Hi, strawberry growers on table-top rows want to knock back mildew without spraying, and UV-C light at night does that. I want a robot that straddles one row, drives itself along it in the dark and lights the plants from both sides, from above and from below. We'd sell about 40 a year. Parts and labour should stay near €25,000 each. We're a small farm-machinery maker: no single tool over €8,000, and two fitters do the assembly.

The crop is up to 700 mm wide and 1.6 m high, leaves and hanging fruit included. I want at least 650 W of lamps, using the 60 W, 254 nm tubes growers already stock (T5, G5 caps, 16 mm diameter, 1,449 mm long). It has to run 4 hours a night at an average of 1,300 W, on 48 V, and recharge by day from our 48 V, 30 A chargers. Between tunnels it should do 1.3 m/s, climb a 15% ramp and stay put there with the power off. Headlands are only 2.6 m deep and it has to turn round in that. With the wheels straight, keep it within 2.3 m long, 1.6 m wide and 2.2 m high for the trailer and the shed door. Keep it under 450 kg, with 200 mm of ground clearance between the wheels.

Use our stock wheels: 16 × 6.50-8, 400 mm across and 160 wide, four M10 bolts on a 100 mm circle round a 53 mm pilot. Expect mud, rain, condensation and a hose. It must stop for people, anyone must be able to stop it from any corner, and a dead one has to be pushed out of the row by hand.

**Design reasoning**

**What the row and the headland ask**

- Passage: 700 mm wide and 1.6 m high, with lamps all round it.
- Weight on a wheel: without suspension, two diagonal wheels can carry the whole 450 kg. That is 450 × 9.81 / 2 = 2.2 kN each, and 1.1 kN when all four share.
- Side force at tyre slip (friction 0.8): 0.88 kN on a normally loaded wheel, 1.77 kN on one that carries half the robot.
- Climbing 15% with 8% rolling resistance: 450 × 9.81 × 0.23 = 1.0 kN, or 51 N·m per wheel.

**Design decisions**

1. **Twelve tubes set the length.** Eleven 60 W tubes would reach 650 W, but each ballast lights two, so there are twelve: four on the walls, four on the shoulders, two in the roof and two low down shining up. All lie along the row. With its holders, a 1,449 mm tube needs the 1,506 mm between two hoops, so the hoops stand 1,556 apart. The low lamps pin at 55°, 40° or 25° above level, to suit the height of the gutters.

2. **All four wheels steer.** With front steering only, the robot would turn about its rear axle. Its front corner would sweep a radius of about 1.81 m, a 3.6 m circle. With four steered wheels it turns about its own middle, and the scanners sweep 2.31 m. All four wheels also drive, so 51 N·m each is enough. A wheel at the wrong angle would be dragged and load the frame, so the computer sets all four angles for one turning centre, and stops the drives if a wheel strays more than 2° from its own.

3. **The steering axis passes through the tyre's centre.** An arm reaches over the tyre and a leg comes down outside it, so neither weight nor drive force twists the steering. What remains is scrub at standstill: 0.8 × 2.2 kN × 160 mm / √8 = 100 N·m. A 0.48 N·m motor with a 40:1 gearbox and an 18:40 spur pair gives 35 N·m rated and 117 peak, after losses. At the peak the gearbox sees 117 × 18/40 = 53 N·m, under its 64.

4. **The drive motor sits in the arm, not on the axle.** Motor, brake and encoder are 150 mm long. In line on the leg they would make the robot 1.67 m wide. So a belt (20:28 teeth) runs down inside the leg to a 30:1 gearbox inside the wheel, 42:1 in all. The motor's 1.6 N·m gives 67 N·m, about 60 after losses. At 3,000 rpm the robot does 1.5 m/s. The 2 N·m spring brake holds 84 N·m per wheel, where the ramp asks 33.

5. **The wheel and the steering share one bearing set.** Each has two 32009 tapered roller bearings, with the same seal, retainer and locknut. The steering shaft is the tighter case: 1.77 kN × 546 mm over 8,090 mm³ is 119 MPa in C45 steel. The leg, milled from 45 mm 6061 plate, sees about 60 MPa just under the arm.

6. **A slip ring carries the drive cables through the steering.** Cables fixed at both ends of the 115 mm shaft would twist 180° in that length, nearly 1,600° per metre. Torsion cable bears a few hundred. A stop dog ends the travel at 183° each way.

7. **The side beams hide the steering drives.** Each is a 6063 box, 100 × 200 × 4. The steering unit stands inside with 2 mm left under the roof, which sets the height of the section. Four M10 screws hold each unit through 16 mm shear bushes. With the wheel turned diagonally, 1.77 kN at the ground puts 8.6 kN on the worst bush, or 134 MPa on the 4 mm wall; a bare M10 screw would give 215.

8. **Steel hoops keep the track.** Nothing may cross the row below the roof, so two hoops do all the holding. They are 65 × 50 × 4 box of S355 steel, bent four times. A 0.88 kN side force gives 0.88 × 1.9 m over 14,600 mm³, about 115 MPa. A wheel that carries half the robot and slides sideways makes that 115 × 1.77 / 0.88 = 231 MPa, which would bring S235 close to yield; S355 leaves 355 / 231 = 1.5. The same section in aluminium would spread three times as far.

9. **Batteries hang low, one pack on each side.** Two packs of 48 V and 70 Ah hold 6.7 kWh; the night needs 5.2. Each weighs 35 kg and slides out sideways. Each feeds its own side and the packs are never joined, which keeps heavy cable out of the arch. In exchange, the first empty pack ends the run.

10. **The price and the tool limit choose the processes.** At 40 a year, an €8,000 tool adds €200 to each robot in its first year. Most of the body is therefore folded 5052 sheet, which needs no tool of its own. Only tubs, tub doors and wheel guards need moulds, and simple ones. The four corner units use the same parts.

**Making**

- Beams and hoop feet: sawn box, routed or milled, welded. The bush holes are reamed after welding, because the weld moves them.
- Hoops: bent, drilled, phosphated and powder coated.
- Skins, cabinets, doors, reflectors and brackets: laser-cut and bent. Bends stay straight except in the rolled liners.
- Arms, legs, steering housings and gear cases: milled 6061. Joint faces stay free of powder so that screws clamp metal on metal.
- Shafts, spindles, hubs and retainers: turned. Steering gears and pinions: hobbed 42CrMo4 with hardened teeth.
- Battery tubs: rotationally moulded HDPE. Guards and tub doors: vacuum-formed ASA with draft. Noses: printed ASA.
- Bought: wheels, motors, gearboxes, bearings, slip rings, packs, lamps, ballasts, scanners, cameras and controls.

**Cables and water**

- Lamp leads run between the liners and the skins. The signal trunk crosses in the rear hoop and the network link in the front one.
- Motor controllers hang in wells in the beams and lift out into the cabinets.
- Grommets in wet floors stand 12 mm proud. Feet, beams and tubs drain.

**Assembly and service**

1. Build the four corners on the bench: steering unit, arm, leg with hub and drive, guard, wheel.
2. Weld, ream and coat the beams; fit noses and tubs.
3. Set the beams on trestles and lower the hoops into their feet. Drop in the packers, bolt hoops and packers to the feet, then fit the shims.
4. Lay the harness through the steering slots and jack the corners up into the beams.
5. Fit rails, liners, lamps and cabinets, then close the skins. The packs go in last.

A corner comes out downward once its four screws and bushes are out and its plugs are off. Tubes unclip from inside the arch. Cabinet doors open down to level.

**Check against the brief**

- Crop 700 × 1,600 mm: met. The narrowest place is 804 mm, between the low lamps' brackets. The roof lamps hang at 1,835, and the shoulder lamps clear the crop's top corners by about 70 mm.
- Lamps: met, 720 W against 650. The evenness of the dose is to be tested.
- 4 h at 1,300 W: met on rated capacity, using 77% of it if both sides draw alike. Either side may draw up to 48 × 70 / 4 = 840 W. The real draw is to be tested.
- Charging: met, 70 Ah / 30 A = 2.3 h, with one charger on each side.
- 1.3 m/s: met, 1.5. The 15% ramp: met with all wheels loaded. If two diagonal wheels carry it all, they need 102 N·m each, above the rated 60 but below the 180 peak. How long the motors bear that heat has to be worked out.
- Holding on the ramp: met, 84 N·m per wheel against 33, or 66 if two diagonal wheels carry it all.
- Turning in 2.6 m: met, 2.31.
- Size, wheels straight: met, 2,005 × 1,456 × 1,951 mm with the antenna, within 2,300 × 1,600 × 2,200. With the wheels turned 90° it is about 1,675 wide, so that is for headlands only.
- Under 450 kg: 390 by estimate; to be weighed.
- Ground clearance between the wheels: met, 227 mm under the tub doors against 200. At the wheels themselves the guards hang down to 174 mm and the legs to 120.
- Stopping: a button on each of the four noses and two scanners at opposite corners. The whole stop circuit is to be tested. Stopping for people is not shown: the scanners look out 600 mm up, over anyone lying on the ground. A bumper or a lower scanner has to be added, and the stopping distance and the reach of the UV-C worked out, which set how far they must see.
- Pushing by hand: not met for a robot that has lost its supply in the row. With the keys in both cabinets turned, which keeps drives and lamps off, the display's button frees the brakes while it is held, for 30 s at most. If one press freed them for 30 s, the robot could run away on the ramp in that time. The release needs supply from a pack or a charger. Before release to buyers, a portable battery has to be worked out that lifts all four brakes, again only with both keys turned and while a button is held: its socket, and a circuit that feeds both sides without joining the packs. The pushing is to be tested.
- Mud, rain, condensation and hose: to be tested.
- Stock wheels: met, the spindle has four M10 holes on 100 mm and a 53 mm pilot.
- Driving itself in the dark: not shown. Scanners, satellite receiver and inertial unit are aboard; the software that steers by them isn't in the model yet.
- Tools under €8,000: not shown until the three moulds are quoted. Two fitters: their hours and lifting gear are still to be planned.
- €25,000: not costed; parts and labour must be priced before release. Folded sheet, simple tools, common corner parts and the shared bearing set serve it.

Weak spots: there is no suspension, and the welds of the hoop feet are the frame's limit. They are estimated at about 58 MPa under 0.88 kN, where as-welded metal bears about 65. A wheel that carries half the robot and slides sideways would go past that. The welds would then see 58 × 1.77 / 0.88 = 117 MPa and could tear, which would let the arch down. So the feet miss what the frame needs. Before release, a joint between foot and beam has to be worked out that carries 1.77 kN with margin, in the little room that cabinets, noses and lower lamps leave around it. The outer bush holes end 13 mm from the end-plate welds, in softened metal that 134 MPa may stretch, so they need a thicker wall or more distance from the weld. The frame needs a load test. The model still lacks the portable battery for the brakes, the low sensing of people, the software that steers the robot, and the stronger joints at the hoop feet and bush holes.

design.py (build123d, millimetres) builds the pieces and their assembly, and ends with product, the parts list, where each made piece names the folder of its shop programs. Part 1 of 5:

FILE: design.py
"""Row-straddling UV-C crop robot: four steered and driven wheels under an arch of twelve lamps."""

import functools
import math

from build123d import *


# ---------------------------------------------------------------- sizes
# Chassis. x runs across the track, y along the row; the front is at -y, so the robot's left is at +x.
TRACK, WHEELBASE, AXLE_Z = 1150, 1480, 200
SIDE_X, CORNER_Y = TRACK / 2, WHEELBASE / 2
BEAM_W, BEAM_H, BEAM_Z = 100, 200, 557
BEAM_L = 1626
BEAM_WALL, BEAM_R = 4, 2
BEAM_TOP, BEAM_IN, BEAM_OUT = BEAM_Z + BEAM_H, SIDE_X - BEAM_W / 2, SIDE_X + BEAM_W / 2
BEAM_END = BEAM_L / 2 - CORNER_Y
BEAM_ROOM = BEAM_W - 2 * BEAM_WALL
CHARGE_AT, CHARGE_PITCH = (-455, 633), 35
BREATHERS = [(30, y) for y in (-490, 490)]  # they end flush with the beam's floor, and drain it
PORT_D, HOOP_PORT_D, NOSE_PORT_D, NOSE_PORT_Z, GROMMET_WALL = 40, 30, 25, 712, 3  # grommeted cable ports
STANDPIPE = 12  # a grommet in a floor that may get wet stands so far over it, and seals on its cables
TRUNK_D, LINK_D = 10, 6  # the cables that cross in the hoops
BATTERY_WAYS = [(9, -5, 0), (9, 7, 0), (4, -6, -11)]  # diameter and place of each cable in its grommet
NOSE_WAYS = [(5, x, y) for y in (4.5, -4.5) for x in (-4.5, 4.5)]
SADDLES_Y, SADDLE_Z, SADDLE_ROOM, SADDLE_T = (-585, -310, 310, 585), 711, (56, 12), 2  # hold the leads along the beam's inboard wall
CABINET_PORTS = BATTERY_PORT_Y, POWER_PORT_Y, SIGNAL_PORT_Y, DATA_PORT_Y = -215, -115, 15, 415
WELL_X, WELL_Y, WELL_L = (548, 604), 530, 140  # each corner's controller hangs in a well, which opens into the cabinet

# Tyre and rim
TYRE_R, TYRE_W, TREAD_DEPTH, LUGS, LUG_W, LUG_SWEEP = 200, 160, 13, 11, 20, 86
RIM_R, RIM_SEAT_R, RIM_WELL_R, RIM_T, RIM_DISC_T = 109, 101.5, 93, 2.5, 6
WHEEL_OFFSET, WHEEL_PCD, WHEEL_BOLT_ANGLE, WHEEL_PILOT_D, VALVE_ANGLE = 35, 100, 30, 53, -107

# Bearing cartridge, the same in hub and steering; z counts from the outer face of the shaft's flange
SHAFT_D, BEARING_D, BEARING_W, CUP_W = 45, 75, 20, 15.5  # ISO 355 tapered roller bearing 32009
BEARING_SEAT_D, PUSH_SEAT_D = SHAFT_D + 0.015, SHAFT_D - 0.01  # ground to m5, and to h6 under the cone that the locknut sets
CUP_SEAT_D = BEARING_D - 0.06  # bored tight, for a housing of aluminium
SEAL_BORE, SEAL_D, SEAL_W = 55, 68, 8  # DIN 3760
LOCKNUT_D, LOCKNUT_W, LOCKNUT_PITCH = 65, 10, 1.5  # DIN 981 KM9
TAB_WASHER_D, TAB_WASHER_T, TAB_W, TAB_R, TABS = (56, 69), 1.25, 6, 20, 13  # DIN 5406 MB9
FLANGE_T, RETAINER_Z, MOUTH_Z, BEARING_Z = 10, 11, 17, 19
WEB_T, WEB_BORE = 12, 67  # the housing's shoulder between the cups
WEB_Z = (BEARING_Z + BEARING_W, BEARING_Z + BEARING_W + WEB_T)
STACK_TOP = WEB_Z[1] + BEARING_W
RETAINER_D, RETAINER_PCD = 104, 86
RELIEF_D, RELIEF_W = 42.6, 3  # DIN 76 thread relief

# Beside a pilot or a round dowel, a pin only clocks its joint: its head is relieved to two lands, so that the distance between the holes may stray
PIN_HEAD, PIN_PLAY, PIN_LAND, PIN_FLANK = {4: 5, 6: 8}, 0.03, 0.25, 30  # the head's length for each shank, its play, its land in diameters, and its relief angle

# Hub
HUB_D, HUB_CONE = 160, (70, 98)
HUB_PCD, HUB_SCREWS = 110, 6
SPINDLE_FLANGE_D, SPINDLE_END, SPINDLE_BORE, SPINDLE_BORE_END = 124, 83, 32, 45
SPLINE_TEETH, SPLINE_PLAY = 6, 0.1
HUB_SPLINE = SPLINE_BORE, SPLINE_D, SPLINE_W = 21, 25, 5  # ISO 14, 6 x 21 x 25; the gearbox floats in it and passes on torque only
PILOT_H, CAP_T, CAP_PRY = 8, 4, (3, 1.5)  # depth and height of the step under the cap's rim, which takes a screwdriver
CAP_RING, CAP_GROOVE_Z, CAP_GROOVE_W = (28, 2.5), 7, 3  # the O-ring, squeezed by a fifth, keeps the cap in and the water out
GEARBOX_D, GEARBOX_L, GEARBOX_PCD, GEARBOX_PILOT_D, HUB_RATIO = 90, 50, 72, 40, 30

# Leg and arm
LEG_X, LEG_W, LEG_T, LEG_EDGE_R = 100, 160, 45, 3
LEG_COVER_T = 3
LEG_GASKET_T, COVER_SPACER = 3, (5.3, 8, 2)  # the spacers let the cover squeeze its foam by a third
ARM_TOP, ARM_H, ARM_R, MOTOR_COVER_H = 527, 62, 90, 18
LEG_TOP, HUB_END = ARM_TOP - AXLE_Z, LEG_X + WHEEL_OFFSET
LEG_COVER_SCREWS = [(s * 72, y) for y in (0, 136, 297) for s in (-1, 1)]
LEG_RECESS = (218, 31.5, 66, 15, 5)  # height over the axle, distance from the inner face, length, width, depth
LEG_WEB, BELT_WAY_W, BELT_WAY_R, BELT_WAY_TOP = 12, 118, 64, 320
ARM_ROOF, ARM_ROOM_R, ARM_ROOM_W, MOTOR_COVER_FLOOR = 10, 75, 120, 4
ARM_BOLTS = [(s * 70, -drop) for drop in (11, 51) for s in (-1, 1)]  # across, under the arm's top
ARM_DOWELS = [(s * 70, -31) for s in (-1, 1)]
MOTOR_COVER_SCREWS = [(-58, -58), (-58, 58), (62, -72), (62, 72)]
GUARD_SCREWS = [(x, y) for x in (-32, 32) for y in (-40, 40)]

# Wheel drive: 60 mm frame motor and HTD 5M belt
MOTOR_W, MOTOR_PILOT_D, MOTOR_PCD, MOTOR_SIDE, MOTOR_SLOT = 60, 50, 70, 27, 4
MOTOR_L, BRAKE_L, ENCODER_L = 95, 30, 25
DRIVE_SHAFT_D, DRIVE_KEY, PULLEY_Z, PULLEY_END = 14, 5, 14, 38
BELT_PITCH, BELT_W, BELT_T, BELT_Z, BELT_CENTRES, PULLEY_TEETH = 5, 15, 2.2, 21, 285, (20, 28)  # belt 690-5M-15
PULLEY_FLANGE_H, PULLEY_FLANGE_T = 2.5, 1.5
MOTOR_Y = math.sqrt(BELT_CENTRES**2 - MOTOR_SIDE**2)

# Wheel guard, about the axle
GUARD_R, GUARD_CROWN_R, GUARD_T, GUARD_TIP_Z = 260, 220, 3, -26
GUARD_FLAT = ARM_TOP - ARM_H - MOTOR_COVER_H - AXLE_Z
GUARD_STRAIGHT = 86  # from this angle the tips run straight, for draft
BEAD_H, BEAD_W, BEAD_END_W, BEAD_END, BEAD_SLOPE = 5, 112, 72, 79, 14
BEAD_RUN_OUT = 52  # long enough to leave the tool
GUARD_INBOARD, GUARD_OUTBOARD = -106, 134
GUARD_TRIM = [(GUARD_INBOARD, 260), (GUARD_INBOARD, 190, 200), (-72, GUARD_TIP_Z, 48), (56, GUARD_TIP_Z, 50), (GUARD_OUTBOARD, 150, 40), (GUARD_OUTBOARD, 260)]
GUARD_NOTCH = [(160, 170), (80, 62, 20), (80, -62, 20), (160, -170)]

# Steering unit; y points to the beam's end, z counts from the arm's top
NECK_D, NECK_GAP = 140, 2
NECK_PLAY = 0.5  # under the beam, so that the shear bushes alone set the height
NECK_TOP, BLOCK_TOP = BEAM_Z - NECK_PLAY - ARM_TOP, STACK_TOP + 4
BLOCK_W, BLOCK_BACK, BLOCK_FRONT, BLOCK_PLAY, NECK_RECESS_D = BEAM_ROOM - 0.6, -108, 62, 2, 112
BLOCK_BOLT_Y, BLOCK_BOLT_Z = 43, 55
# Four bushes carry the unit in shear, so that no bolt holds by friction. Each is clamped on the floor of its seat, and its flange only lies on the beam's wall.
# The beam is reamed for them after welding; their play takes up the scatter of the holes, and is filled with a retaining compound of medium strength
SHEAR_BUSH, SHEAR_PLAY, SHEAR_FLANGE, SHEAR_THREAD = (10.5, 16, 10), 0.16, (22, 2), 21
SHEAR_SEAT = SHEAR_BUSH[2] - (BEAM_W - BLOCK_W) / 2
STEER_FLANGE_D, STEER_PCD, STEER_SCREWS, SPIGOT_D, SPIGOT_H, CABLE_BORE = 108, 88, 8, 40, 5, 25
# The wheel drive's two cables pass the steering through a slip ring on the bridge. Its rotor turns with the shaft, as does the grip in the shaft's lower end
DRIVE_WAYS, GRIP_D, GRIP_L, GRIP_SET = [(8, 3.5, 0), (6, -4.8, 0)], CABLE_BORE + 0.7, 15, -4.5
SLIP_RING_D, SLIP_RING_H, SLIP_RING_PILOT_D, SLIP_RING_PILOT_H = 42, 55, 36, 8
SLIP_DRUM_D, SLIP_DRUM_L, SLIP_DRUM_PLAY = 26, 47, 0.1  # the rotor's stack of rings, shut in between the case's ends
SLIP_RING_FLANGE_R, SLIP_RING_FLANGE_T, SLIP_RING_EAR, SLIP_RING_THREAD = (23, 6), 4, 37.5, 7.5  # its oval flange's radii at the middle and at the ears
# The rotor's stub hangs free in the cable bore, and a notch in the shaft's end takes its pin along, so that the slip ring's bearings carry none of the wheel's load
SLIP_ROTOR_D, SLIP_ROTOR_BORE, SLIP_ROTOR_L = 20, 16, 22
DRIVE_PIN_D, DRIVE_PIN_PLAY, DRIVE_PIN_R, DRIVE_PIN_DROP = 4, 0.5, 17, 17  # with its reach from the axis and its depth under the flange
MODULE, GEAR_TEETH, PINION_TEETH, BACKLASH, STEER_RATIO = 2, 40, 18, 0.1, 40
GEAR_L, GEAR_HUB_D, GEAR_HUB_L, TARGET_T, TARGET_R = 22, 56, 5, 4, (31, 43)
# A lug under the gear swings a greased dog over to either flank of its pocket, which stops the steering at 183 degrees each way.
# The lug's flanks are radial, so that it throws the dog back from either side without locking
LUG_R, LUG_ANGLE, DOG_Y, DOG_L, DOG_R, DOG_T, DOG_SWING = 36.5, 8, 54, 21.5, (6, 3), 4, 24
DOG_Z = STACK_TOP + 0.5
JOURNAL_D, JOURNAL_BEARING_D, JOURNAL_W, JOURNAL_RELIEF_D = 25, 37, 7, 33  # the pinion runs between two ball bearings 61805
BRIDGE_SEAT_D = JOURNAL_BEARING_D - 0.01  # bored to M7: the upper bearing is a light press fit and locates the pinion, the lower one floats
PINION_FACE, PINION_HUB_D, PINION_RELIEF, PINION_PLAY = 16, 28, (17, 16), 0.2
PINION_SPLINE, PINION_SPLINE_PLAY = (13, 16, 3.5), 0.06  # ISO 14, 6 x 13 x 16; the gearbox floats in it and passes on torque only
GEAR_LIFT = JOURNAL_W + 1  # gear and target are held so far off their seat while the pinion goes in
STEER_KEY = (8, 7, 25)  # DIN 6885 B
PINION_Y, PINION_Z = -MODULE * (GEAR_TEETH + PINION_TEETH) / 2, BLOCK_TOP - JOURNAL_W
TARGET_TOP = STACK_TOP + GEAR_L + TARGET_T
STEER_SHAFT_END = TARGET_TOP + LOCKNUT_W + 3
# The bridge carries the gear motor and is the lid of a closed, greased case round gears, dog and upper bearing
BRIDGE_H, BRIDGE_T, BRIDGE_TAPER, BRIDGE_RECESS, DOG_RELIEF = 46, 13, 20, (68, 3), 1
GEAR_ROOM_D, PINION_ROOM, SENSOR_ROOM_D = 88, (68, -100), 15
BRIDGE_SCREWS = [(s * x, y) for x, y in ((39.5, -100), (39.5, -56), (16, 55)) for s in (-1, 1)]
BRIDGE_DOWELS = [(s * 39.5, -78) for s in (-1, 1)]
BRIDGE_TOP = BLOCK_TOP + BRIDGE_H
PINION_L = BRIDGE_TOP - BRIDGE_T + JOURNAL_W - PINION_PLAY - PINION_Z
REDUCER_D, REDUCER_L, REDUCER_PCD, REDUCER_PILOT_D, STEER_MOTOR_L, STEER_ENCODER_L = 60, 60, 52, 40, 34, 9
REDUCER_PILOT_H, REDUCER_SHAFT = 3, (-35, -5)
SENSOR_R, SENSOR_ANGLE, SENSOR_D, SENSOR_L, SENSOR_GAP = 40, -145, 8, 40, 1.2
CARRIER_X, CARRIER_EDGE, CARRIER_BOTTOM, CARRIER_L, CARRIER_SCREWS = 596, 622, 605, 132, [(614, -45), (614, 45)]
CONTROLLER_Z, CONTROLLER_SIZE, CONTROLLER_EARS, CONTROLLER_PLUGS = 652, (104, 90, 24), (58, 35), 8

# Nose on each end of the beams; y counts from the steering axis, z from the beam's underside
NOSE_FRONT, NOSE_STEP_Z, NOSE_STEP_Y, NOSE_SLANT = 117, 90, 121, 23
NOSE_WALL = 4
NOSE_SCREWS = [(96, 30), (96, 162)]
NOSE_BRACKET_SCREWS = [(38, 93), (38, 169)]
FINGER_W, FINGER_NOTCH = 24, (8, 26)  # the bracket reaches its screws by four fingers, through notches in the beam's end plate
END_PLATE_Y, END_PLATE_T, END_PLATE_PLAY = BLOCK_FRONT + BLOCK_PLAY, 5, 0.5  # welded in under the foot's outer wall, it keeps the beam's section square
BEZEL_L, BEZEL_T, BEZEL_FROM, WINDOW_SIZE, WINDOW_T, WINDOW_UP, LENS_UP, LENS_D = 114, 6, 2, (68, 96), 5, 61, 46, 22
CAMERA_EARS, CAMERA_PAD = 24, 10
PLATE_SIZE, PLATE_Z, PLATE_SCREWS, PLATE_SOCKET = (58, 34), 64, [(-22, -9), (22, -9)], (7, 2)
STOP_Y, STOP_SHROUD, STOP_BUTTON = 136, (62, 54, 25), (40, 35)
SCANNER_AT, SCANNER_D, SCANNER_H, SCANNER_TOP, SCANNER_PCD = (68, 163), 84, 73, 85, 60
SCANNER_T = 4  # its bracket, of steel

# Arch
HOOP_W, HOOP_DEPTH, HOOP_R, HOOP_Y = 65, 50, 250, 778
HOOP_WALL, HOOP_CORNER = 4, 6  # of steel, for the hoops alone keep the track
HOOP_OUT, HOOP_TOP, HOOP_CUT, HOOP_BEND = 621, 1928, 350, 45  # HOOP_CUT: how far each shoulder cuts the corner
HOOP_X, HOOP_Z = HOOP_OUT - HOOP_W / 2, HOOP_TOP - HOOP_W / 2
HOOP_PATH = [(HOOP_X, BEAM_TOP), (HOOP_X, HOOP_Z - HOOP_CUT), (HOOP_X - HOOP_CUT, HOOP_Z)]
HOOP_TANGENT = HOOP_R * math.tan(math.radians(HOOP_BEND / 2))
SHOULDER_FLAT, ROOF_FLAT = HOOP_CUT * math.sqrt(2) - 2 * HOOP_TANGENT, 2 * (HOOP_X - HOOP_CUT - HOOP_TANGENT)
WALL_TOP = HOOP_Z - HOOP_CUT - HOOP_TANGENT
BAY = HOOP_Y - HOOP_DEPTH / 2  # half the clear length between the hoops
FOOT_DEPTH, FOOT_H, FOOT_CHAMFER = 60, 255, 24
FOOT_WALL, FOOT_R = 4, 4
DRAIN = (8, 8)  # a notch in the foot's inner wall lets rain out, level with the beam; the weld stops on each side of it
PACKER_PLAY, PACKER_LEAD, PACKER_HOLE, SHIM_T = 0.6, 2, 7, 1.5
HOOP_SLEEVE = (9, 14, HOOP_W - HOOP_WALL)  # takes the foot bolt's clamp through the hollow hoop
FOOT_BOLT_Z, FOOT_SPARE_Z = 122, (54, 93, 188, 230)
FOOT_END_SCREWS, FOOT_SIDE_SCREWS, FOOT_SIDE_Y = [(-26, 41), (-26, 151)], (44, 124, 153), 14
RAIL_W, RAIL_H, RAIL_SCREWS = 40, 30, [(0, -20), (12, -20)]
UPPER_RAIL_Z, LOWER_RAIL_Z, ROOF_RAIL_X = 1414, 1131, 112
SKIN_ROW = (-722, -391, -273, 0, 273, 391, 722)
SKIN_SHORT_ROW = (-722, -391, 0, 391, 722)
SKIN_T, SKIN_HALF, SKIN_HOOP_Y, SKIN_HOOP_Z = 1.5, 802, 790, (1122, 1418)
SKIN_TOP, SKIN_JOGGLE, SKIN_BOTTOM, DRIP = 1436, (1315, 1297), 1112, 7
SKIN_LAP, SHOULDER_SCREW, ROOF_HALF = 44, 118, 132
LINER_SET, LINER_TAIL = 2, 14
LINER_FLANGE, LINER_TAB, LINER_SCREW = 23, 25, (-17, 16.5)
EDGE_BREAK = 0.3  # on cut edges that a hand meets: long folded sheets are brushed by hand, flat ones and milled pieces chamfered, small ones tumbled
CARRIER_T, PLATE_T, SHEET_T = 4, 3, 2  # plates that are tapped M4; brackets and rails; boxes and end plates

# Lamps; z points from the tube to the back of its trough
TUBE_D, TUBE_L, TUBE_PINS, TUBE_PLAY = 16, 1449, (2.35, 7, 4.75), 0.6  # IEC 60081 T5 with G5 caps: the pins' diameter, length and pitch
TUBE_SET, WALL_LAMP_Z, TWIN_PITCH = 9, (1136, 1328), 146
MOUTH, TROUGH_FLOOR, REFLECTOR_T, RIDGE_Z = -18, 28, 1.5, -6
WALL_TROUGH, TWIN_TROUGH, LOWER_TROUGH = (46, 94), (38, 125), (38, 48)  # half widths of floor and mouth
TROUGH_HALF, TROUGH_TAB_W, TROUGH_TAB_Z = BAY - SHEET_T, 70, -12
HOLDER_SCREW, HOLDER_PLATE, HOLDER_L, HOLDER_W = 29, 8, 38, 28
HOLDER_BOSS, HOLDER_BOSS_AT = 12, 22
HOLDER_FACE = TROUGH_HALF - REFLECTOR_T - TUBE_L / 2 - TUBE_PLAY
WALL_PLATE_W, WALL_PLATE_NOTCH, WALL_PLATE_SCREWS = 176, 58, [(-76, 26), (76, 26)]
TWIN_PLATE_SCREWS = [(-56, 52), (56, 52)]
TILT_PIVOT, TILT_AIM, TILT_STEP = (477, 926), 35, 15
TILT_RANGE = (-149, 72)  # unpinned, until the trough meets the feet; it works pinned at 0, 15 or 30
SECTOR_OUTLINE = [(431, 845, 10), (402, 886, 10), (402, 903, 10), (468, 950, 10)]
SECTOR_FLANGE = 52

# Cabinets
CABINET_L, CABINET_H, CABINET_BACK, MIRROR_T = 1488, 275, 528, 0.8
CABINET_Z = BEAM_TOP + CABINET_H / 2
FRONT_HALF, FRONT_BOTTOM, FRONT_TOP = 750, 694, 1150
OPENING = (1200, 770, 1002)  # length, sill, lintel
CABINET_SCREWS = [(603, y) for y in (-300, 300)]
DOOR_L, DOOR_BOTTOM, DOOR_TOP, DOOR_X, DOOR_DEPTH = 1276, 740, 1045, 655, 20.5
DOOR_Z, FRONT_X = (DOOR_BOTTOM + DOOR_TOP) / 2, BEAM_OUT + SHEET_T
DOOR_SEAL_T, DOOR_SEAL_W = 10, 14  # soft EPDM sponge, 14 kPa when squeezed by a quarter
HINGE_L, HINGE_R, HINGE_T, HINGE_SCREWS, HINGE_SCREW_Z, HINGE_DOOR_X = 1200, 4.5, 1.5, (-570, 0, 570), 719, 644
HINGE_AT = (FRONT_X + HINGE_R, DOOR_BOTTOM - HINGE_R)
LATCH_Y, LATCH_Z, LATCH_GRIP = 450, 985, DOOR_X - BEAM_OUT
CAM_REACH, CAM_TIP, CAM_RISE, CAM_BACK = OPENING[2] - LATCH_Z, (4, 15), 3, 7  # the tip's radii at top and foot of its ramp
STAY_Y, STAY_Z, STAY_W, STAY_T, WELD_BUSH = 613, (1000, 960), 15, 1.5, (8, 8, 6.5)  # on jamb and door; the bush's diameter, length and thread
DISPLAY_AT, DISPLAY_SIZE, SCREEN_SIZE, SCREEN_OFF = (-62, 892), (240, 144), (144, 86), -15
DISPLAY_BODY, DISPLAY_SCREWS = (200, 110), (220, 124)
RESET_AT, RESET_BUTTON = (98, 43), (26, 14)
ISOLATOR_AT, ISOLATOR_W = (-330, 891), 64
ISOLATOR_BODY, ISOLATOR_SCREWS = 40, 48
SOCKET_Y, SOCKET_Z, LAMP_SOCKET, CHARGE_SOCKET = 622, 789, (48, 40, 40), (44, 36, 12)  # flange, body, height
LEAD_X, LEAD_Y, LEAD_PITCH, LEAD_D, LEADS = 584, -690, 10, 5, 6  # where five lamp leads and an aerial lead leave the cabinet
# On the backplate, from its middle
BACKPLATE_SIZE, BACKPLATE_X, BACKPLATE_SCREWS = (1180, 210), CABINET_BACK + 8, [(x, y) for x in (-575, 150, 575) for y in (-95, 95)]
BALLASTS, BALLAST_SIZE, BALLAST_EAR = [(-420, y) for y in (-70, 0, 70)], (250, 42, 30), 133
CONTACTORS, CONTACTOR_SIZE, CONTACTOR_EAR = [(BATTERY_PORT_Y, y) for y in (-45, 45)], (44, 80, 62), 30
RESISTOR_AT, RESISTOR_SIZE, RESISTOR_EAR = (-140, 80), (28, 16, 14), 20
SWITCH_AT, SWITCH_SIZE, SWITCH_EAR = (450, 0), (140, 95, 30), 77
DIN_AT, DIN_L, DIN_SCREWS, DIN_H = (-10, -15), 310, (-148, 148), 90  # EN 60715 rail 35 x 7.5
DIN_UNITS = {"Fuse block": (POWER_PORT_Y, 70, DIN_H, 66), "Lamp relay": (-61, 36, DIN_H, 66), "Brake release": (-33, 18, DIN_H, 66),  # place, width, height, depth
             "Signal block": (SIGNAL_PORT_Y, 76, DIN_H, 60), "Converter": (74, 32, 125, 106), "Safety relay": (118, 46, 125, 90), "Router": (118, 45, DIN_H, 72)}
BOARD_AT, BOARD_SIZE, BOARD_T, BOARD_HOLES, BOARD_LIFT = (222, -10), (120, 90), 1.6, (110, 80), 6
BOARD_PLUGS, BOARD_PLUG_SET = (-40, -20, 0, 20, 40), 7
RECEIVER_AT, RECEIVER_SIZE, RECEIVER_EAR = (325, -10), (48, 100, 36), 30
COMPUTER_AT, COMPUTER_SIZE, COMPUTER_EARS = (262, -25), (170, 120, 55), (93, 40)
IMU_AT, IMU_SIZE, IMU_EAR = (320, 65), (30, 36, 18), 21

# Battery tubs
TUB_TOP, TUB_BOTTOM, TUB_R = 600, 234, 14
TUB_BACK, TUB_HALF, TUB_FACET = (425, 436), (358, 310), (75, 14)  # at top and bottom; the facet's depth and fall
TUB_WALL, TUB_SEAT_R = 5, 8
TUB_RIM_X, TUB_LEAN = 611, 2.5
TUB_DOOR_H, TUB_DOOR_HALF, TUB_DOOR_DEPTH, TUB_DOOR_R, TUB_DOOR_DROP = 388, (368, 318), 14.5, 20, 7
TUB_DOOR_T, TUB_DOOR_EDGE, TUB_DOOR_DRAFT, TUB_DOOR_GAP = 2.5, 9, 8, 3
TUB_SEAL_W, TUB_SEAL_T = 30, 16  # the same sponge as on the cabinets, which the rim squeezes by a quarter
LOCK_UP, LOCK_D = 253, 36
DOOR_FRAME_W, DOOR_FRAME_FLANGE, HOOK_Y, HOOK_W, HOOK_TOE, HOOK_RAMP = 45, 14, 264, 24, 20, 15
LOCK_SEAL, LOCK_SET = (12.5, 34, 1.5), 1.3  # rubber washer under the lock, and its squeezed thickness
CRADLE_HALF, CRADLE_BACK, CRADLE_LIP, CRADLE_SET, CRADLE_GATE = 288, 447, 24, 9, 500  # the pack slides out through the gate in the lower lip
CRADLE_LIFT, TUB_BREATHER = 2, (520, 0)  # the cradle hangs clear of the tub's floor, which drains under it
LOCK_BAR_W = (100, 40)
CRADLE_SCREWS = [(x, y) for x in (540, 598) for y in (-270, 270)]  # close to its cheeks
TUB_SLEEVE = (9, 14, TUB_WALL)  # takes the screw's clamp off the plastic
BATTERY_SIZE, BATTERY_LUG_Y, BATTERY_LUG_Z = (145, 490, 250), 260, (50, 200)
BATTERY_PLUG_AT, BATTERY_PLUG = (52, -266, 125), (48, 22, 48)  # on the pack's end, facing the door

X, Y, Z = Vector(1, 0, 0), Vector(0, 1, 0), Vector(0, 0, 1)
PITCH = {3: 0.5, 4: 0.7, 5: 0.8, 6: 1, 8: 1.25, 10: 1.5}  # ISO 261 coarse
CLEAR = {3: 3.4, 4: 4.5, 5: 5.5, 6: 6.6, 8: 9, 10: 11}  # ISO 273 medium
CLINCH_HOLE, STANDOFF_HOLE = {4: 5.4, 5: 6.4, 6: 8.7}, {3: 4.2, 5: 7.1}
RIVET_NUT, RIVET_NUT_SHANK, RIVET_NUT_HEAD = {6: (9, 15), 8: (11, 16)}, 7, 0.8  # hole and length as set; the thread starts behind the shank
ACROSS = Plane.XZ  # sketches in x and z; they extrude toward -y


# ---------------------------------------------------------------- sketches and features
def sin(angle):
    return math.sin(math.radians(angle))


def cos(angle):
    return math.cos(math.radians(angle))


def tan(angle):
    return math.tan(math.radians(angle))


def frame(origin, z=Z, x=None):
    return Plane(origin=origin, z_dir=z, x_dir=x).location


def where(place, point=(0, 0, 0)):
    return (place * Pos(point)).position


def way(place, direction=Z):
    return where(place, direction) - place.position


def ring(pcd, count, start=0):
    return [(pcd / 2 * cos(start + 360 * k / count), pcd / 2 * sin(start + 360 * k / count)) for k in range(count)]


def corners(length, width):
    return [(x * length / 2, y * width / 2) for x in (-1, 1) for y in (-1, 1)]


def tangents(before, corner, after, radius):
    """Where an arc of that radius leaves and meets the two legs of a corner, and its middle."""
    a, b = (before - corner).normalized(), (after - corner).normalized()
    half = a.get_angle(b) / 2
    return corner + a * (radius / tan(half)), corner + (a + b).normalized() * (radius / sin(half) - radius), corner + b * (radius / tan(half))


def outline(points, plane=Plane.XY):
    """A closed sketch through corners (u, v) or (u, v, radius)."""
    at = [Vector(p[0], p[1]) for p in points]
    arcs = [tangents(at[k - 1], at[k], at[(k + 1) % len(at)], p[2]) if p[2:] and p[2] else (at[k],) for k, p in enumerate(points)]
    with BuildSketch(plane) as sketch:
        with BuildLine():
            for last, arc in zip(arcs[-1:] + arcs, arcs):
                if (arc[0] - last[-1]).length > 1e-6:
                    Line(last[-1], arc[0])
                if len(arc) == 3:
                    ThreePointArc(*arc)
        make_face()
    return sketch.sketch


def rectangle(u0, v0, u1, v1, radius=0, plane=Plane.XY):
    return outline([(u0, v0, radius), (u1, v0, radius), (u1, v1, radius), (u0, v1, radius)], plane)


def beside(points, gap, closed=False):
    """The same line, moved to its left."""
    at, moved = [Vector(p[0], p[1]) for p in points], []
    for k, here in enumerate(at):
        legs = [(b - a).normalized() for a, b, there in ((at[k - 1], here, closed or k), (here, at[(k + 1) % len(at)], closed or k < len(at) - 1)) if there]
        left = Z.cross(legs[0] + legs[-1]).normalized()
        moved.append(tuple(here + left * (gap / left.dot(Z.cross(legs[0]))))[:2])
    return moved


def folded(points, t, plane=Plane.XY):
    """The section of bent sheet that lies to the left of the line; inside radii are one thickness, or the corner's third number."""
    near, far = [points[0][:2]], beside(points, t)
    for k in range(1, len(points) - 1):
        (ax, ay), (bx, by), (cx, cy) = (p[:2] for p in points[k - 1:k + 2])
        left = (bx - ax) * (cy - by) > (by - ay) * (cx - bx)
        radius = points[k][2] if points[k][2:] else t
        near.append((bx, by, radius + t * left))
        far[k] = (*far[k], radius + t * (not left))
    return outline(near + [points[-1][:2]] + far[::-1], plane)


def section(profile):
    """The half section of a round piece about z, from (radius, z) corners."""
    return outline(profile, Plane.XZ)


def pins(starts, along, d, length, mode=Mode.ADD):
    with Locations(*[frame(start, along) for start in starts]):
        Cylinder(d / 2, length, align=(Align.CENTER, Align.CENTER, Align.MIN), mode=mode)


def holes(starts, along, d, depth):
    pins(starts, along, d, depth, Mode.SUBTRACT)


def blind(starts, along, d, depth, core=None, beyond=0):
    """Holes that end in the drill's point; a narrower core may run on beyond them."""
    core = core or d
    steps = [(d / 2, depth), (core / 2, depth)] if beyond else []
    profile = [(0, 0), (d / 2, 0), *steps, (core / 2, depth + beyond), (0, depth + beyond + core / 2 / tan(59))]
    with BuildPart(mode=Mode.PRIVATE) as drill:
        revolve(section(profile), Axis.Z)
    with Locations(*[frame(start, along) for start in starts]):
        add(drill.part, mode=Mode.SUBTRACT)


def tapped(starts, along, m, depth):
    blind(starts, along, m, depth, m - PITCH[m], 3 * PITCH[m])


def countersinks(starts, along, m):
    """For ISO 10642 heads."""
    with Locations(*[frame(start, along) for start in starts]):
        Cone(1.12 * m, m / 2, 0.62 * m, align=(Align.CENTER, Align.CENTER, Align.MIN), mode=Mode.SUBTRACT)


def block(x0, y0, z0, x1, y1, z1, mode=Mode.ADD):
    with Locations(((x0 + x1) / 2, (y0 + y1) / 2, (z0 + z1) / 2)):
        Box(abs(x1 - x0), abs(y1 - y0), abs(z1 - z0), mode=mode)


def level(points, z):
    return [(x, y, z) for x, y in points]


def both(half):
    """A line that is symmetric about u = 0, from its right half."""
    return [(-u, *rest) for u, *rest in reversed(half) if u] + list(half)


def teeth(count, z):
    """Involute teeth, 20 degrees, with one tooth on x."""
    pitch = MODULE * count / 2
    base, root, tip = pitch * cos(20), pitch - 1.25 * MODULE, pitch + MODULE
    involute = lambda r: math.degrees(math.sqrt((r / base) ** 2 - 1) - math.acos(base / r))
    half = lambda r: 90 / count - math.degrees(BACKLASH / 2 / pitch) + involute(pitch) - involute(r)
    fillet_top, middle = root + 0.4 * MODULE, 180 / count
    start = max(fillet_top, base)
    dedendum, flank = ([(r, half(r)) for r in (low, (low + high) / 2, high)] for low, high in ((start, pitch), (pitch, tip + 0.3)))
    blend = [(root, half(start) + math.degrees(0.4 * MODULE / root)), (root + 0.12 * MODULE, half(start) + math.degrees(0.11 * MODULE / root)), (fillet_top, half(start))]
    polar = lambda point, side: (point[0] * cos(middle - point[1]), side * point[0] * sin(middle - point[1]))
    with BuildSketch(mode=Mode.PRIVATE) as gap:
        with BuildLine():
            for side in (-1, 1):
                for arc in (blend, dedendum, flank):
                    ThreePointArc(*[polar(point, side) for point in arc])
                if start > fillet_top:
                    Line(polar(blend[-1], side), polar(dedendum[0], side))
            for point in (blend[0], flank[-1]):
                Line(polar(point, -1), polar(point, 1))
        make_face()
    with BuildSketch(Plane.XY.offset(z)) as sketch:
        Circle(tip)
        with PolarLocations(0, count, middle):
            add(gap.sketch, mode=Mode.SUBTRACT)
    return sketch.sketch


def break_edges(part, t, size, covered=lambda edge: False):
    """Chamfers a sheet's open cut edges on both faces; heads cover those of round holes. A size of 0 leaves it as the laser cuts it."""
    across = lambda edge: edge.geom_type == GeomType.LINE and math.isclose(edge.length, t, abs_tol=1e-4)
    cuts = [face for face in part.faces() if any(map(across, face.edges())) and not any(edge.is_closed for edge in face.edges())]
    if size:
        chamfer([edge for face in cuts for edge in face.edges() if not across(edge) and not covered(edge)], size)


def tray(length, width, height, t):
    """A base on z = 0 with four flanges bent up; its corners are drawn open, as they are before they are welded shut"""
    extrude(folded(both([(length / 2, 0), (length / 2, height)]), t, Plane.XZ), width / 2 - 2 * t, both=True)
    extrude(folded(both([(width / 2, 0), (width / 2, height)]), t, Plane.YZ), length / 2 - 2 * t, both=True)


# ---------------------------------------------------------------- bearing cartridge
RETAINER_PROFILE = [(SEAL_D / 2 + 0.5, RETAINER_Z), (RETAINER_D / 2 - 0.5, RETAINER_Z), (RETAINER_D / 2, RETAINER_Z + 0.5), (RETAINER_D / 2, MOUTH_Z),
                    (CUP_SEAT_D / 2 - 0.04, MOUTH_Z), (CUP_SEAT_D / 2 - 0.04, BEARING_Z - 0.5), (CUP_SEAT_D / 2 - 0.54, BEARING_Z), (SEAL_D / 2, BEARING_Z), (SEAL_D / 2, RETAINER_Z + 0.5)]
CUP_SEATS = [(CUP_SEAT_D / 2 + 0.5, BLOCK_TOP), (CUP_SEAT_D / 2, BLOCK_TOP - 0.5), (CUP_SEAT_D / 2, WEB_Z[1]), (WEB_BORE / 2, WEB_Z[1]),
             (WEB_BORE / 2, WEB_Z[0]), (CUP_SEAT_D / 2, WEB_Z[0]), (CUP_SEAT_D / 2, MOUTH_Z + 0.5), (CUP_SEAT_D / 2 + 0.5, MOUTH_Z)]
RETAINER_SCREWS = ring(RETAINER_PCD, 4, 45)
SHAFT_SEATS = [(SEAL_BORE / 2, FLANGE_T), (SEAL_BORE / 2, BEARING_Z - 0.8), (SEAL_BORE / 2 - 0.5, BEARING_Z), (BEARING_SEAT_D / 2, BEARING_Z),
               (BEARING_SEAT_D / 2, WEB_Z[0] + 1), (PUSH_SEAT_D / 2, WEB_Z[0] + 1.5)]


def make_retainer():
    with BuildPart() as retainer:
        revolve(section(RETAINER_PROFILE), Axis.Z)
        holes(level(RETAINER_SCREWS, RETAINER_Z), Z, CLEAR[5], MOUTH_Z - RETAINER_Z)
        countersinks(level(RETAINER_SCREWS, RETAINER_Z), Z, 5)
    return retainer.part


def make_bearing_cone():
    """With its rollers and cage; z = 0 is its back face."""
    with BuildPart() as cone:
        revolve(section([(SHAFT_D / 2 + 1, 0), (30.35, 0), (30.35, 2), (35.65, 3), (35.65, BEARING_W - CUP_W), (31.55, BEARING_W), (SHAFT_D / 2, BEARING_W), (SHAFT_D / 2, 1)]), Axis.Z)
    return cone.part


def make_bearing_cup():
    r, front = BEARING_D / 2, BEARING_W - CUP_W
    with BuildPart() as cup:
        revolve(section([(35.7, front), (r - 0.3, front), (r, front + 0.3), (r, BEARING_W - 1), (r - 1, BEARING_W), (31.6, BEARING_W)]), Axis.Z)
    return cup.part


def make_shaft_seal():
    with BuildPart() as seal:
        revolve(section([(SEAL_BORE / 2, 0), (SEAL_D / 2, 0), (SEAL_D / 2, SEAL_W), (SEAL_D / 2 - 1.5, SEAL_W), (SEAL_D / 2 - 1.5, 2), (SEAL_BORE / 2 + 2, 2), (SEAL_BORE / 2 + 2, 6.5), (SEAL_BORE / 2, 6.5)]), Axis.Z)
    return seal.part


def make_locknut():
    with BuildPart() as nut:
        revolve(section([(SHAFT_D / 2, 0), (28, 0), (LOCKNUT_D / 2, 2.5), (LOCKNUT_D / 2, LOCKNUT_W), (SHAFT_D / 2, LOCKNUT_W)]), Axis.Z)
        with PolarLocations(LOCKNUT_D / 2, 4):
            Box(5, 6, 2 * LOCKNUT_W, mode=Mode.SUBTRACT)
    return nut.part


def make_tab_washer():
    """Its inner tab lies on x, in the shaft's slot; opposite it, an outer tab is bent up into the set locknut."""
    (flat, tip), t, bent = (d / 2 for d in TAB_WASHER_D), TAB_WASHER_T, LOCKNUT_D / 2 - 2.4
    rise = (tip - flat) * tan(25)
    with BuildPart() as washer:
        revolve(section([(SHAFT_D / 2 + 0.1, 0), (flat, 0), (tip, rise), (tip, rise + t), (flat, t), (SHAFT_D / 2 + 0.1, t)]), Axis.Z)
        with PolarLocations(flat + 5.5, TABS):
            Box(10, 2 * math.pi * flat / TABS - TAB_W, 4 * rise, mode=Mode.SUBTRACT)
        block(TAB_R, -TAB_W / 2, 0, SHAFT_D / 2 + 1, TAB_W / 2, t)
        block(-tip - 1, -TAB_W, 0, -bent - t, TAB_W, LOCKNUT_W, Mode.SUBTRACT)
        block(-bent - t, 0.1 - TAB_W / 2, 1.6, -bent, TAB_W / 2 - 0.1, 6.5)
    return washer.part


def shaft_slot(floor, width, start, end):
    """Milled on x from the shaft's end; it has its full width from start on."""
    with BuildSketch(Plane.YZ.offset(floor)) as sketch:
        with Locations((0, (start + end + width) / 2)):
            SlotCenterToCenter(end + width - start, width, rotation=90)
    return sketch.sketch


def threaded_end(relief, end, seat):
    """The shaft's end with its M45 x 1.5 thread."""
    return [(seat / 2, relief), (RELIEF_D / 2, relief), (RELIEF_D / 2, relief + RELIEF_W), (SHAFT_D / 2, relief + RELIEF_W), (SHAFT_D / 2, end - 1.2), (SHAFT_D / 2 - 1.2, end)]


# ---------------------------------------------------------------- hub and wheel
SPINDLE_PROFILE = [(SPINDLE_BORE / 2 + 0.5, -PILOT_H), (WHEEL_PILOT_D / 2 - 1, -PILOT_H), (WHEEL_PILOT_D / 2, 1 - PILOT_H), (WHEEL_PILOT_D / 2, 0), (SPINDLE_FLANGE_D / 2 - 1, 0),
                   (SPINDLE_FLANGE_D / 2, 1), (SPINDLE_FLANGE_D / 2, FLANGE_T), *SHAFT_SEATS, *threaded_end(STACK_TOP - 2, SPINDLE_END, PUSH_SEAT_D), (SPLINE_BORE / 2 + 1, SPINDLE_END),
                   (SPLINE_BORE / 2, SPINDLE_END - 1), (SPLINE_BORE / 2, SPINDLE_BORE_END), (SPINDLE_BORE / 2, SPINDLE_BORE_END), (SPINDLE_BORE / 2, 0.5 - PILOT_H)]
TAB_SLOT = (TAB_R - 0.5, TAB_W + 1, STACK_TOP - 1, SPINDLE_END)
WHEEL_BOLTS = ring(WHEEL_PCD, 4, WHEEL_BOLT_ANGLE)
HUB_PROFILE = [(RETAINER_D / 2, MOUTH_Z), (RETAINER_D / 2, HUB_CONE[0]), (HUB_D / 2, HUB_CONE[1]), (HUB_D / 2, HUB_END), (GEARBOX_D / 2 + 1, HUB_END),
               (GEARBOX_D / 2, HUB_END - 1), (GEARBOX_D / 2, BLOCK_TOP), *CUP_SEATS]
CAP_PROFILE = [(0, -CAP_T), (WHEEL_PILOT_D / 2 - 1, -CAP_T), (WHEEL_PILOT_D / 2, 1 - CAP_T), (WHEEL_PILOT_D / 2, -CAP_PRY[1]), (WHEEL_PILOT_D / 2 - CAP_PRY[0], -CAP_PRY[1]),
               (WHEEL_PILOT_D / 2 - CAP_PRY[0], 0), (SPINDLE_BORE / 2 - 0.05, 0), (SPINDLE_BORE / 2 - 0.05, 15), (SPINDLE_BORE / 2 - 1, 16), (0, 16)]
CARRIER_SHOULDER, CARRIER_END = SPINDLE_END + 1.5 - HUB_END, SPINDLE_BORE_END + 2 - HUB_END
HUB_BOLTS, GEARBOX_SCREWS = ring(HUB_PCD, HUB_SCREWS), ring(GEARBOX_PCD, 4, 45)
GEARBOX_DOWELS = ring(GEARBOX_PCD, 2)  # they carry the drive's and the brake's torque into the leg
VALVE_PLACE = Rot(0, 0, VALVE_ANGLE) * frame((97.25, 0, -48), (-8, 0, -8.5))


def spline(bore, d, width, play=0):
    with BuildSketch() as sketch:
        with PolarLocations(0, SPLINE_TEETH, 180 / SPLINE_TEETH):
            Rectangle(d, width - play, align=(Align.MIN, Align.CENTER))
        Circle(d / 2 - play, mode=Mode.INTERSECT)
        Circle(bore / 2 - play)
    return sketch.sketch


def make_spindle():
    with BuildPart() as spindle:
        revolve(section(SPINDLE_PROFILE), Axis.Z)
        extrude(Pos(0, 0, SPINDLE_BORE_END) * spline(*HUB_SPLINE), SPINDLE_END - SPINDLE_BORE_END, mode=Mode.SUBTRACT)
        extrude(shaft_slot(*TAB_SLOT), TAB_W, mode=Mode.SUBTRACT)
        holes(level(WHEEL_BOLTS, 0), Z, 10, FLANGE_T)
    return spindle.part


def make_hub_housing():
    with BuildPart() as housing:
        revolve(section(HUB_PROFILE), Axis.Z)
        tapped(level(RETAINER_SCREWS, MOUTH_Z), Z, 5, 12)
        tapped(level(HUB_BOLTS, HUB_END), -Z, 8, 20)
    return housing.part


def make_hub_cap():
    with BuildPart() as cap:
        revolve(section(CAP_PROFILE), Axis.Z)
        revolve(rectangle(CAP_RING[0] / 2, CAP_GROOVE_Z, SPINDLE_BORE, CAP_GROOVE_Z + CAP_GROOVE_W, plane=Plane.XZ), Axis.Z, mode=Mode.SUBTRACT)
    return cap.part


def make_rim():
    half = TYRE_W / 2 - 2
    bed = [(RIM_WELL_R, 44), (RIM_SEAT_R, 52), (RIM_SEAT_R, 70), (RIM_R, half - 3), (RIM_R, half)]
    under = [(RIM_R - 3, half), (RIM_SEAT_R - RIM_T, 72, 4), (RIM_SEAT_R - RIM_T, 53, 4), (RIM_WELL_R - RIM_T, 45, 4)]
    disc = [(RIM_WELL_R - RIM_T, -26), (68, -WHEEL_OFFSET), (WHEEL_PILOT_D / 2 + 0.1, -WHEEL_OFFSET), (WHEEL_PILOT_D / 2 + 0.1, -WHEEL_OFFSET - RIM_DISC_T), (68, -WHEEL_OFFSET - RIM_DISC_T, 10), (RIM_WELL_R - RIM_T, -30)]
    flip = lambda points: [(r, -z, *rest) for r, z, *rest in reversed(points)]
    with BuildPart() as rim:
        revolve(section(flip(bed) + bed + under + disc + flip(under)), Axis.Z)
        holes(level(WHEEL_BOLTS, -WHEEL_OFFSET), -Z, CLEAR[10], RIM_DISC_T)
        with Locations(VALVE_PLACE):
            Cylinder(4.5, 12, mode=Mode.SUBTRACT)
    return rim.part


def make_valve():
    with BuildPart() as valve:
        revolve(section([(0, 0), (4.5, 0), (4.5, 4), (6, 5), (5, 16), (5, 24), (0, 24)]), Axis.Z)
    return valve.part

def make_tyre():
    half, base = TYRE_W / 2, TYRE_R - TREAD_DEPTH
    bead = [(RIM_SEAT_R, 60), (RIM_SEAT_R, 70), (RIM_R, half - 5), (RIM_R + 0.5, half - 3)]
    outside = [(135, half, 60), (base - 3, half - 6, 14), (base, 25, 150)]
    inside = [(base - 8, 25), (base - 11, half - 14, 10), (125, half - 7, 40)]
    flip = lambda points: [(r, -z, *rest) for r, z, *rest in reversed(points)]
    crown = [(base - 6, 30), (base - 8, half - 13), (base - 24, half - 7), (base - 20, half - 1), (TYRE_R - 3, half - 3, 3), (TYRE_R, 30, 200)]
    a, w = LUG_SWEEP / 2, LUG_W / 2
    lug = [(-a - w, -4), (-a + w, -8), (4 + w, 36), (a + w + 4, half + 2), (a - w - 4, half + 2), (-4 - w, 42)]
    with BuildPart(mode=Mode.PRIVATE) as tread:
        for k in range(2 * LUGS):
            turn = Rot(0, 0, 8 + 180 * k / LUGS)
            extrude(turn * outline([(u, v * (-1) ** k) for u, v in lug], ACROSS.offset(40 - base)), 55, dir=way(turn, Y))
        revolve(section(crown + flip(crown)), Axis.Z, mode=Mode.INTERSECT)
    with BuildPart() as tyre:
        revolve(section(bead + outside + flip(bead + outside) + flip(inside) + inside), Axis.Z)
        add(tread.part)
    return tyre.part


def keyed_shaft(d, z0, z1, key, k0, k1):
    """A bought unit's shaft with its DIN 6885 key fitted on x."""
    pins([(0, 0, z0)], Z, d - 0.02, z1 - z0)
    block(0, -key / 2 + 0.01, k0, d / 2 + 0.4 * key, key / 2 - 0.01, k1)


def make_gearbox_case():
    """z = 0 is the face on the leg."""
    r = GEARBOX_D / 2 - 0.03
    with BuildPart() as case:
        revolve(section([(15, -GEARBOX_L), (r - 1, -GEARBOX_L), (r, 1 - GEARBOX_L), (r, 0), (GEARBOX_PILOT_D / 2 - 0.02, 0), (GEARBOX_PILOT_D / 2 - 0.02, 8), (9, 8), (9, -14), (38, -14), (38, 6 - GEARBOX_L), (15, 6 - GEARBOX_L)]), Axis.Z)
        holes(level(GEARBOX_SCREWS, 0), -Z, 6, 12)
        holes(level(GEARBOX_DOWELS, 0), -Z, 6.02, 10)
    return case.part


def make_gearbox_carrier():
    with BuildPart() as carrier:
        pins([(0, 0, CARRIER_SHOULDER)], Z, 29.95, 6.1 - GEARBOX_L - CARRIER_SHOULDER)
        pins([(0, 0, 6.1 - GEARBOX_L)], Z, 68, 6)
        pins(level(ring(45, 3), 12.1 - GEARBOX_L), Z, 29, GEARBOX_L - 26.2)
        extrude(Pos(0, 0, CARRIER_END) * spline(*HUB_SPLINE, SPLINE_PLAY), CARRIER_SHOULDER - CARRIER_END)
    return carrier.part


def drive_shaft(start):
    pins([(0, 0, start)], Z, 17.95, PULLEY_Z - start)
    keyed_shaft(DRIVE_SHAFT_D, PULLEY_Z, PULLEY_END - 0.5, DRIVE_KEY, PULLEY_Z + 2, PULLEY_END - 2)
    holes([(0, 0, PULLEY_END)], -Z, 5, 13)


def make_gearbox_sun():
    with BuildPart() as sun:
        pins([(0, 0, 13 - GEARBOX_L)], Z, 14, GEARBOX_L - 27)
        drive_shaft(-14)
    return sun.part


# ---------------------------------------------------------------- leg, arm and wheel drive
def leg_outline():
    """About the axle: x across the leg, y up."""
    r = LEG_W / 2
    with BuildSketch() as sketch:
        with BuildLine():
            FilletPolyline((r, 0), (r, LEG_TOP), (-r, LEG_TOP), (-r, 0), radius=LEG_EDGE_R)
            ThreePointArc((-r, 0), (0, -r), (r, 0))
        make_face()
    return sketch.sketch


def belt_way():
    with BuildSketch() as sketch:
        Circle(BELT_WAY_R)
        with Locations((0, BELT_WAY_TOP / 2)):
            RectangleRounded(BELT_WAY_W, BELT_WAY_TOP, 11)
    return sketch.sketch


MOTOR_SCREWS = [(MOTOR_SIDE + x, MOTOR_Y + y) for x, y in ring(MOTOR_PCD, 4, 45)]
LEG_BOLTS, LEG_DOWELS = ([(x, LEG_TOP + z) for x, z in points] for points in (ARM_BOLTS, ARM_DOWELS))


def motor_slots(points, width):
    """The motor slides in them to tension the belt."""
    with BuildSketch() as sketch:
        with Locations(*points):
            SlotCenterToCenter(MOTOR_SLOT, width, rotation=90)
    return sketch.sketch


def leg_recess(x):
    height, depth, length, width, _ = LEG_RECESS
    return rectangle(height - length / 2, depth - width / 2, height + length / 2, depth + width / 2, 3.5, Plane.YZ.offset(x))


def make_leg():
    with BuildPart() as leg:
        extrude(leg_outline(), LEG_T)
        extrude(Pos(0, 0, LEG_WEB) * belt_way(), LEG_T, mode=Mode.SUBTRACT)
        extrude(motor_slots([(MOTOR_SIDE, MOTOR_Y)], MOTOR_PILOT_D + 0.2), LEG_WEB, mode=Mode.SUBTRACT)
        extrude(motor_slots(MOTOR_SCREWS, CLEAR[5]), LEG_WEB, mode=Mode.SUBTRACT)
        holes([(0, 0, 0)], Z, GEARBOX_PILOT_D, LEG_WEB)
        holes(level(HUB_BOLTS, 0), Z, CLEAR[8], LEG_WEB)
        holes(level(GEARBOX_SCREWS, 0), Z, CLEAR[6], LEG_WEB)
        holes(level(GEARBOX_DOWELS, 0), Z, 6, LEG_WEB)
        holes(level(LEG_BOLTS, 0), Z, CLEAR[8], LEG_T)
        holes(level(LEG_BOLTS, LEG_T), -Z, 14, 9)
        blind(level(LEG_DOWELS, 0), Z, 6, 10)
        tapped(level(LEG_COVER_SCREWS, LEG_T), -Z, 5, 14)
        for x in (-LEG_W / 2, LEG_W / 2):
            extrude(leg_recess(x), LEG_RECESS[-1], both=True, mode=Mode.SUBTRACT)
    return leg.part


def make_leg_cover():
    with BuildPart() as cover:
        extrude(leg_outline(), LEG_COVER_T)
        holes(level(LEG_COVER_SCREWS, 0), Z, CLEAR[5], LEG_COVER_T)
    return cover.part


def make_leg_gasket():
    with BuildPart() as gasket:
        extrude(leg_outline(), LEG_GASKET_T)
        extrude(belt_way(), LEG_GASKET_T, mode=Mode.SUBTRACT)
        holes(level(LEG_COVER_SCREWS, 0), Z, COVER_SPACER[1], LEG_GASKET_T)
    return gasket.part


def arm_outline():
    """About the steering axis: a round end, and flanks that run to the leg."""
    angle = math.degrees(math.atan2(LEG_W / 2, LEG_X) + math.acos(ARM_R / math.hypot(LEG_X, LEG_W / 2)))
    x, y = ARM_R * cos(angle), ARM_R * sin(angle)
    with BuildSketch() as sketch:
        with BuildLine():
            Polyline((x, -y), (LEG_X, -LEG_W / 2), (LEG_X, LEG_W / 2), (x, y))
            ThreePointArc((x, y), (-ARM_R, 0), (x, -y))
        make_face()
    return sketch.sketch


def motor_room(reach=LEG_X):
    with BuildSketch() as sketch:
        Circle(ARM_ROOM_R)
        Rectangle(reach, ARM_ROOM_W, align=(Align.MIN, Align.CENTER))
    return sketch.sketch


STEER_BOLTS, STEER_DOWELS = ring(STEER_PCD, STEER_SCREWS, 180 / STEER_SCREWS), ring(STEER_PCD, 2)


def make_arm():
    """z = 0 is its top."""
    with BuildPart() as arm:
        extrude(arm_outline(), -ARM_H)
        fillet(arm.edges().group_by(Axis.Z)[-1].filter_by(lambda edge: edge.center().X < LEG_X - 1), LEG_EDGE_R)
        extrude(Pos(0, 0, -ARM_ROOF) * motor_room(), -ARM_H, mode=Mode.SUBTRACT)
        holes([(0, 0, 0)], -Z, SPIGOT_D, ARM_ROOF)
        holes(level(STEER_BOLTS, 0), -Z, CLEAR[8], ARM_ROOF)
        countersinks(level(STEER_BOLTS, -ARM_ROOF), Z, 8)
        holes(level(STEER_DOWELS, 0), -Z, 6, ARM_ROOF)
        tapped(level(MOTOR_COVER_SCREWS, -ARM_H), Z, 5, 13)
        tapped([(LEG_X, y, z) for y, z in ARM_BOLTS], -X, 8, 21)
        blind([(LEG_X, y, z) for y, z in ARM_DOWELS], -X, 6, 12)
    return arm.part


def make_motor_cover():
    with BuildPart() as cover:
        extrude(arm_outline(), MOTOR_COVER_H)
        extrude(Pos(0, 0, MOTOR_COVER_FLOOR) * motor_room(), MOTOR_COVER_H, mode=Mode.SUBTRACT)
        holes(level(MOTOR_COVER_SCREWS, 0), Z, CLEAR[5], MOTOR_COVER_H)
        holes(level(MOTOR_COVER_SCREWS, 0), Z, 10, 8)
        holes(level(GUARD_SCREWS, 0), Z, 4, MOTOR_COVER_FLOOR)
    return cover.part


DRIVE_PLUGS = {"power": (-MOTOR_W / 2 - 10, -45), "signal": (-MOTOR_W / 2 - 9, 30 - LEG_X - 60)}  # x and z of the plugs' mouths on the motor


def make_drive_stator():
    """z = 0 is the face on the leg."""
    with BuildPart() as stator:
        extrude(rectangle(-MOTOR_W / 2, -MOTOR_W / 2, MOTOR_W / 2, MOTOR_W / 2, 4), -MOTOR_L)
        pins([(0, 0, 0)], Z, MOTOR_PILOT_D, 3)
        holes([(0, 0, 3)], -Z, 18, MOTOR_L + 3)
        holes([(0, 0, -14)], -Z, 33, MOTOR_L - 24)
        holes(level(ring(MOTOR_PCD, 4, 45), 0), -Z, 5, 12)
        x, z = DRIVE_PLUGS["power"]
        block(x - 9, -9, z, -MOTOR_W / 2, 9, z + 26)
    return stator.part


def make_drive_rotor():
    with BuildPart() as rotor:
        drive_shaft(-MOTOR_L)
        pins([(0, 0, -14.1)], -Z, 32, MOTOR_L - 24.2)
        pins([(0, 0, -MOTOR_L)], -Z, 10, BRAKE_L + 10)
    return rotor.part


def make_drive_brake():
    with BuildPart() as brake:
        revolve(section([(5.5, 0), (28, 0), (28, -BRAKE_L), (5.5, -BRAKE_L)]), Axis.Z)
    return brake.part


def make_drive_encoder():
    x, z = DRIVE_PLUGS["signal"]
    with BuildPart() as encoder:
        revolve(section([(5.5, 0), (23, 0), (23, -ENCODER_L, 4), (0, -ENCODER_L), (0, -12), (5.5, -12)]), Axis.Z)
        block(x - 7, -7, z + MOTOR_L + BRAKE_L, -20, 7, z + MOTOR_L + BRAKE_L - 16)
    return encoder.part


def pulley_radius(count):
    return count * BELT_PITCH / (2 * math.pi) - 0.57


def make_pulley(count, flanges):
    """HTD 5M, bored and keyed."""
    r, inner, outer = pulley_radius(count), BELT_Z - 0.5, PULLEY_END - PULLEY_FLANGE_T * (flanges - 1)
    with BuildPart() as pulley:
        pins([(0, 0, PULLEY_Z)], Z, 24, inner - PULLEY_Z)
        pins([(0, 0, inner)], Z, 2 * r, outer - inner)
        with BuildSketch(Plane.XY.offset(inner)):
            with PolarLocations(r, count):
                SlotOverall(4.3, 3.1)
        extrude(amount=outer - inner, mode=Mode.SUBTRACT)
        pins([(0, 0, z) for z in (inner - PULLEY_FLANGE_T, outer)[:flanges]], Z, 2 * (r + PULLEY_FLANGE_H), PULLEY_FLANGE_T)
        holes([(0, 0, PULLEY_Z)], Z, DRIVE_SHAFT_D, PULLEY_END - PULLEY_Z)
        block(0, -DRIVE_KEY / 2, PULLEY_Z, DRIVE_SHAFT_D / 2 + 2.3, DRIVE_KEY / 2, PULLEY_END, Mode.SUBTRACT)
    return pulley.part


def make_pulley_flange():
    """Goes on the gearbox pulley after the belt, and holds both."""
    with BuildPart() as flange:
        Cylinder(round(pulley_radius(PULLEY_TEETH[1]) + PULLEY_FLANGE_H), PULLEY_FLANGE_T, align=(Align.CENTER, Align.CENTER, Align.MIN))
        holes([(0, 0, 0)], Z, 5.2, PULLEY_FLANGE_T)
    return flange.part


def make_belt():
    """Its back, from the gearbox pulley at the origin along x to the motor's; the teeth are left off"""
    with BuildPart() as belt:
        for grow, mode in ((BELT_T, Mode.ADD), (0, Mode.SUBTRACT)):
            small, large = (pulley_radius(count) + grow for count in PULLEY_TEETH)
            angle = math.degrees(math.acos((large - small) / BELT_CENTRES))
            a, b = Vector(large * cos(angle), large * sin(angle)), Vector(BELT_CENTRES + small * cos(angle), small * sin(angle))
            with BuildSketch():
                with BuildLine():
                    Line(a, b)
                    ThreePointArc(b, (BELT_CENTRES + small, 0), (b.X, -b.Y))
                    Line((b.X, -b.Y), (a.X, -a.Y))
                    ThreePointArc((a.X, -a.Y), (-large, 0), a)
                make_face()
            extrude(amount=BELT_W, mode=mode)
    return belt.part


def bead_half_width(angle):
    return (BEAD_W - (BEAD_W - BEAD_END_W) * min(abs(angle) / BEAD_END, 1) ** 3) / 2


def guard_point(x, angle):
    """The guard's outside, x from the tyre's middle and an angle from the top: a crowned arc with a raised bead, flat under the motor cover."""
    ease = lambda v: (1 + sin(180 * min(max(v, -0.5), 0.5))) / 2
    turn = max(min(angle, GUARD_STRAIGHT), -GUARD_STRAIGHT)
    r = GUARD_R - GUARD_CROWN_R + math.sqrt(GUARD_CROWN_R**2 - x * x)
    r += BEAD_H * ease((bead_half_width(angle) - abs(x)) / BEAD_SLOPE) * ease(math.radians(BEAD_END - abs(angle)) * GUARD_R / BEAD_RUN_OUT)
    flat, blend = (GUARD_FLAT + 0.2) / cos(turn), 10
    r = min(r, flat) - max(blend - abs(r - flat), 0) ** 2 / (4 * blend)
    on = math.radians(angle - turn) * GUARD_R
    return Vector(x, r * sin(turn) + on * cos(turn), r * cos(turn) - on * sin(turn))


def guard_under(x, angle, inset):
    normal = (guard_point(x + 1, angle) - guard_point(x - 1, angle)).cross(guard_point(x, angle + 0.3) - guard_point(x, angle - 0.3)).normalized()
    return guard_point(x, angle) - normal * inset


def guard_line(angle, inset=0):
    """A line across the guard at that angle, inset under its outside."""
    marks = (-122, -104, -88, -75, -66, -60, -55, -50, -45, -40, -34, -24, -12, 0, 12, 24, 34, 40, 45, 50, 55, 60, 66, 75, 88, 104, 120, 136, 150)
    across = [mark + (bead_half_width(angle) - 50) * mark / 50 * math.exp((1 - (mark / 50) ** 2) / 2) for mark in marks]
    return Edge.make_spline([guard_under(x, angle, inset) for x in across], parameters=marks)
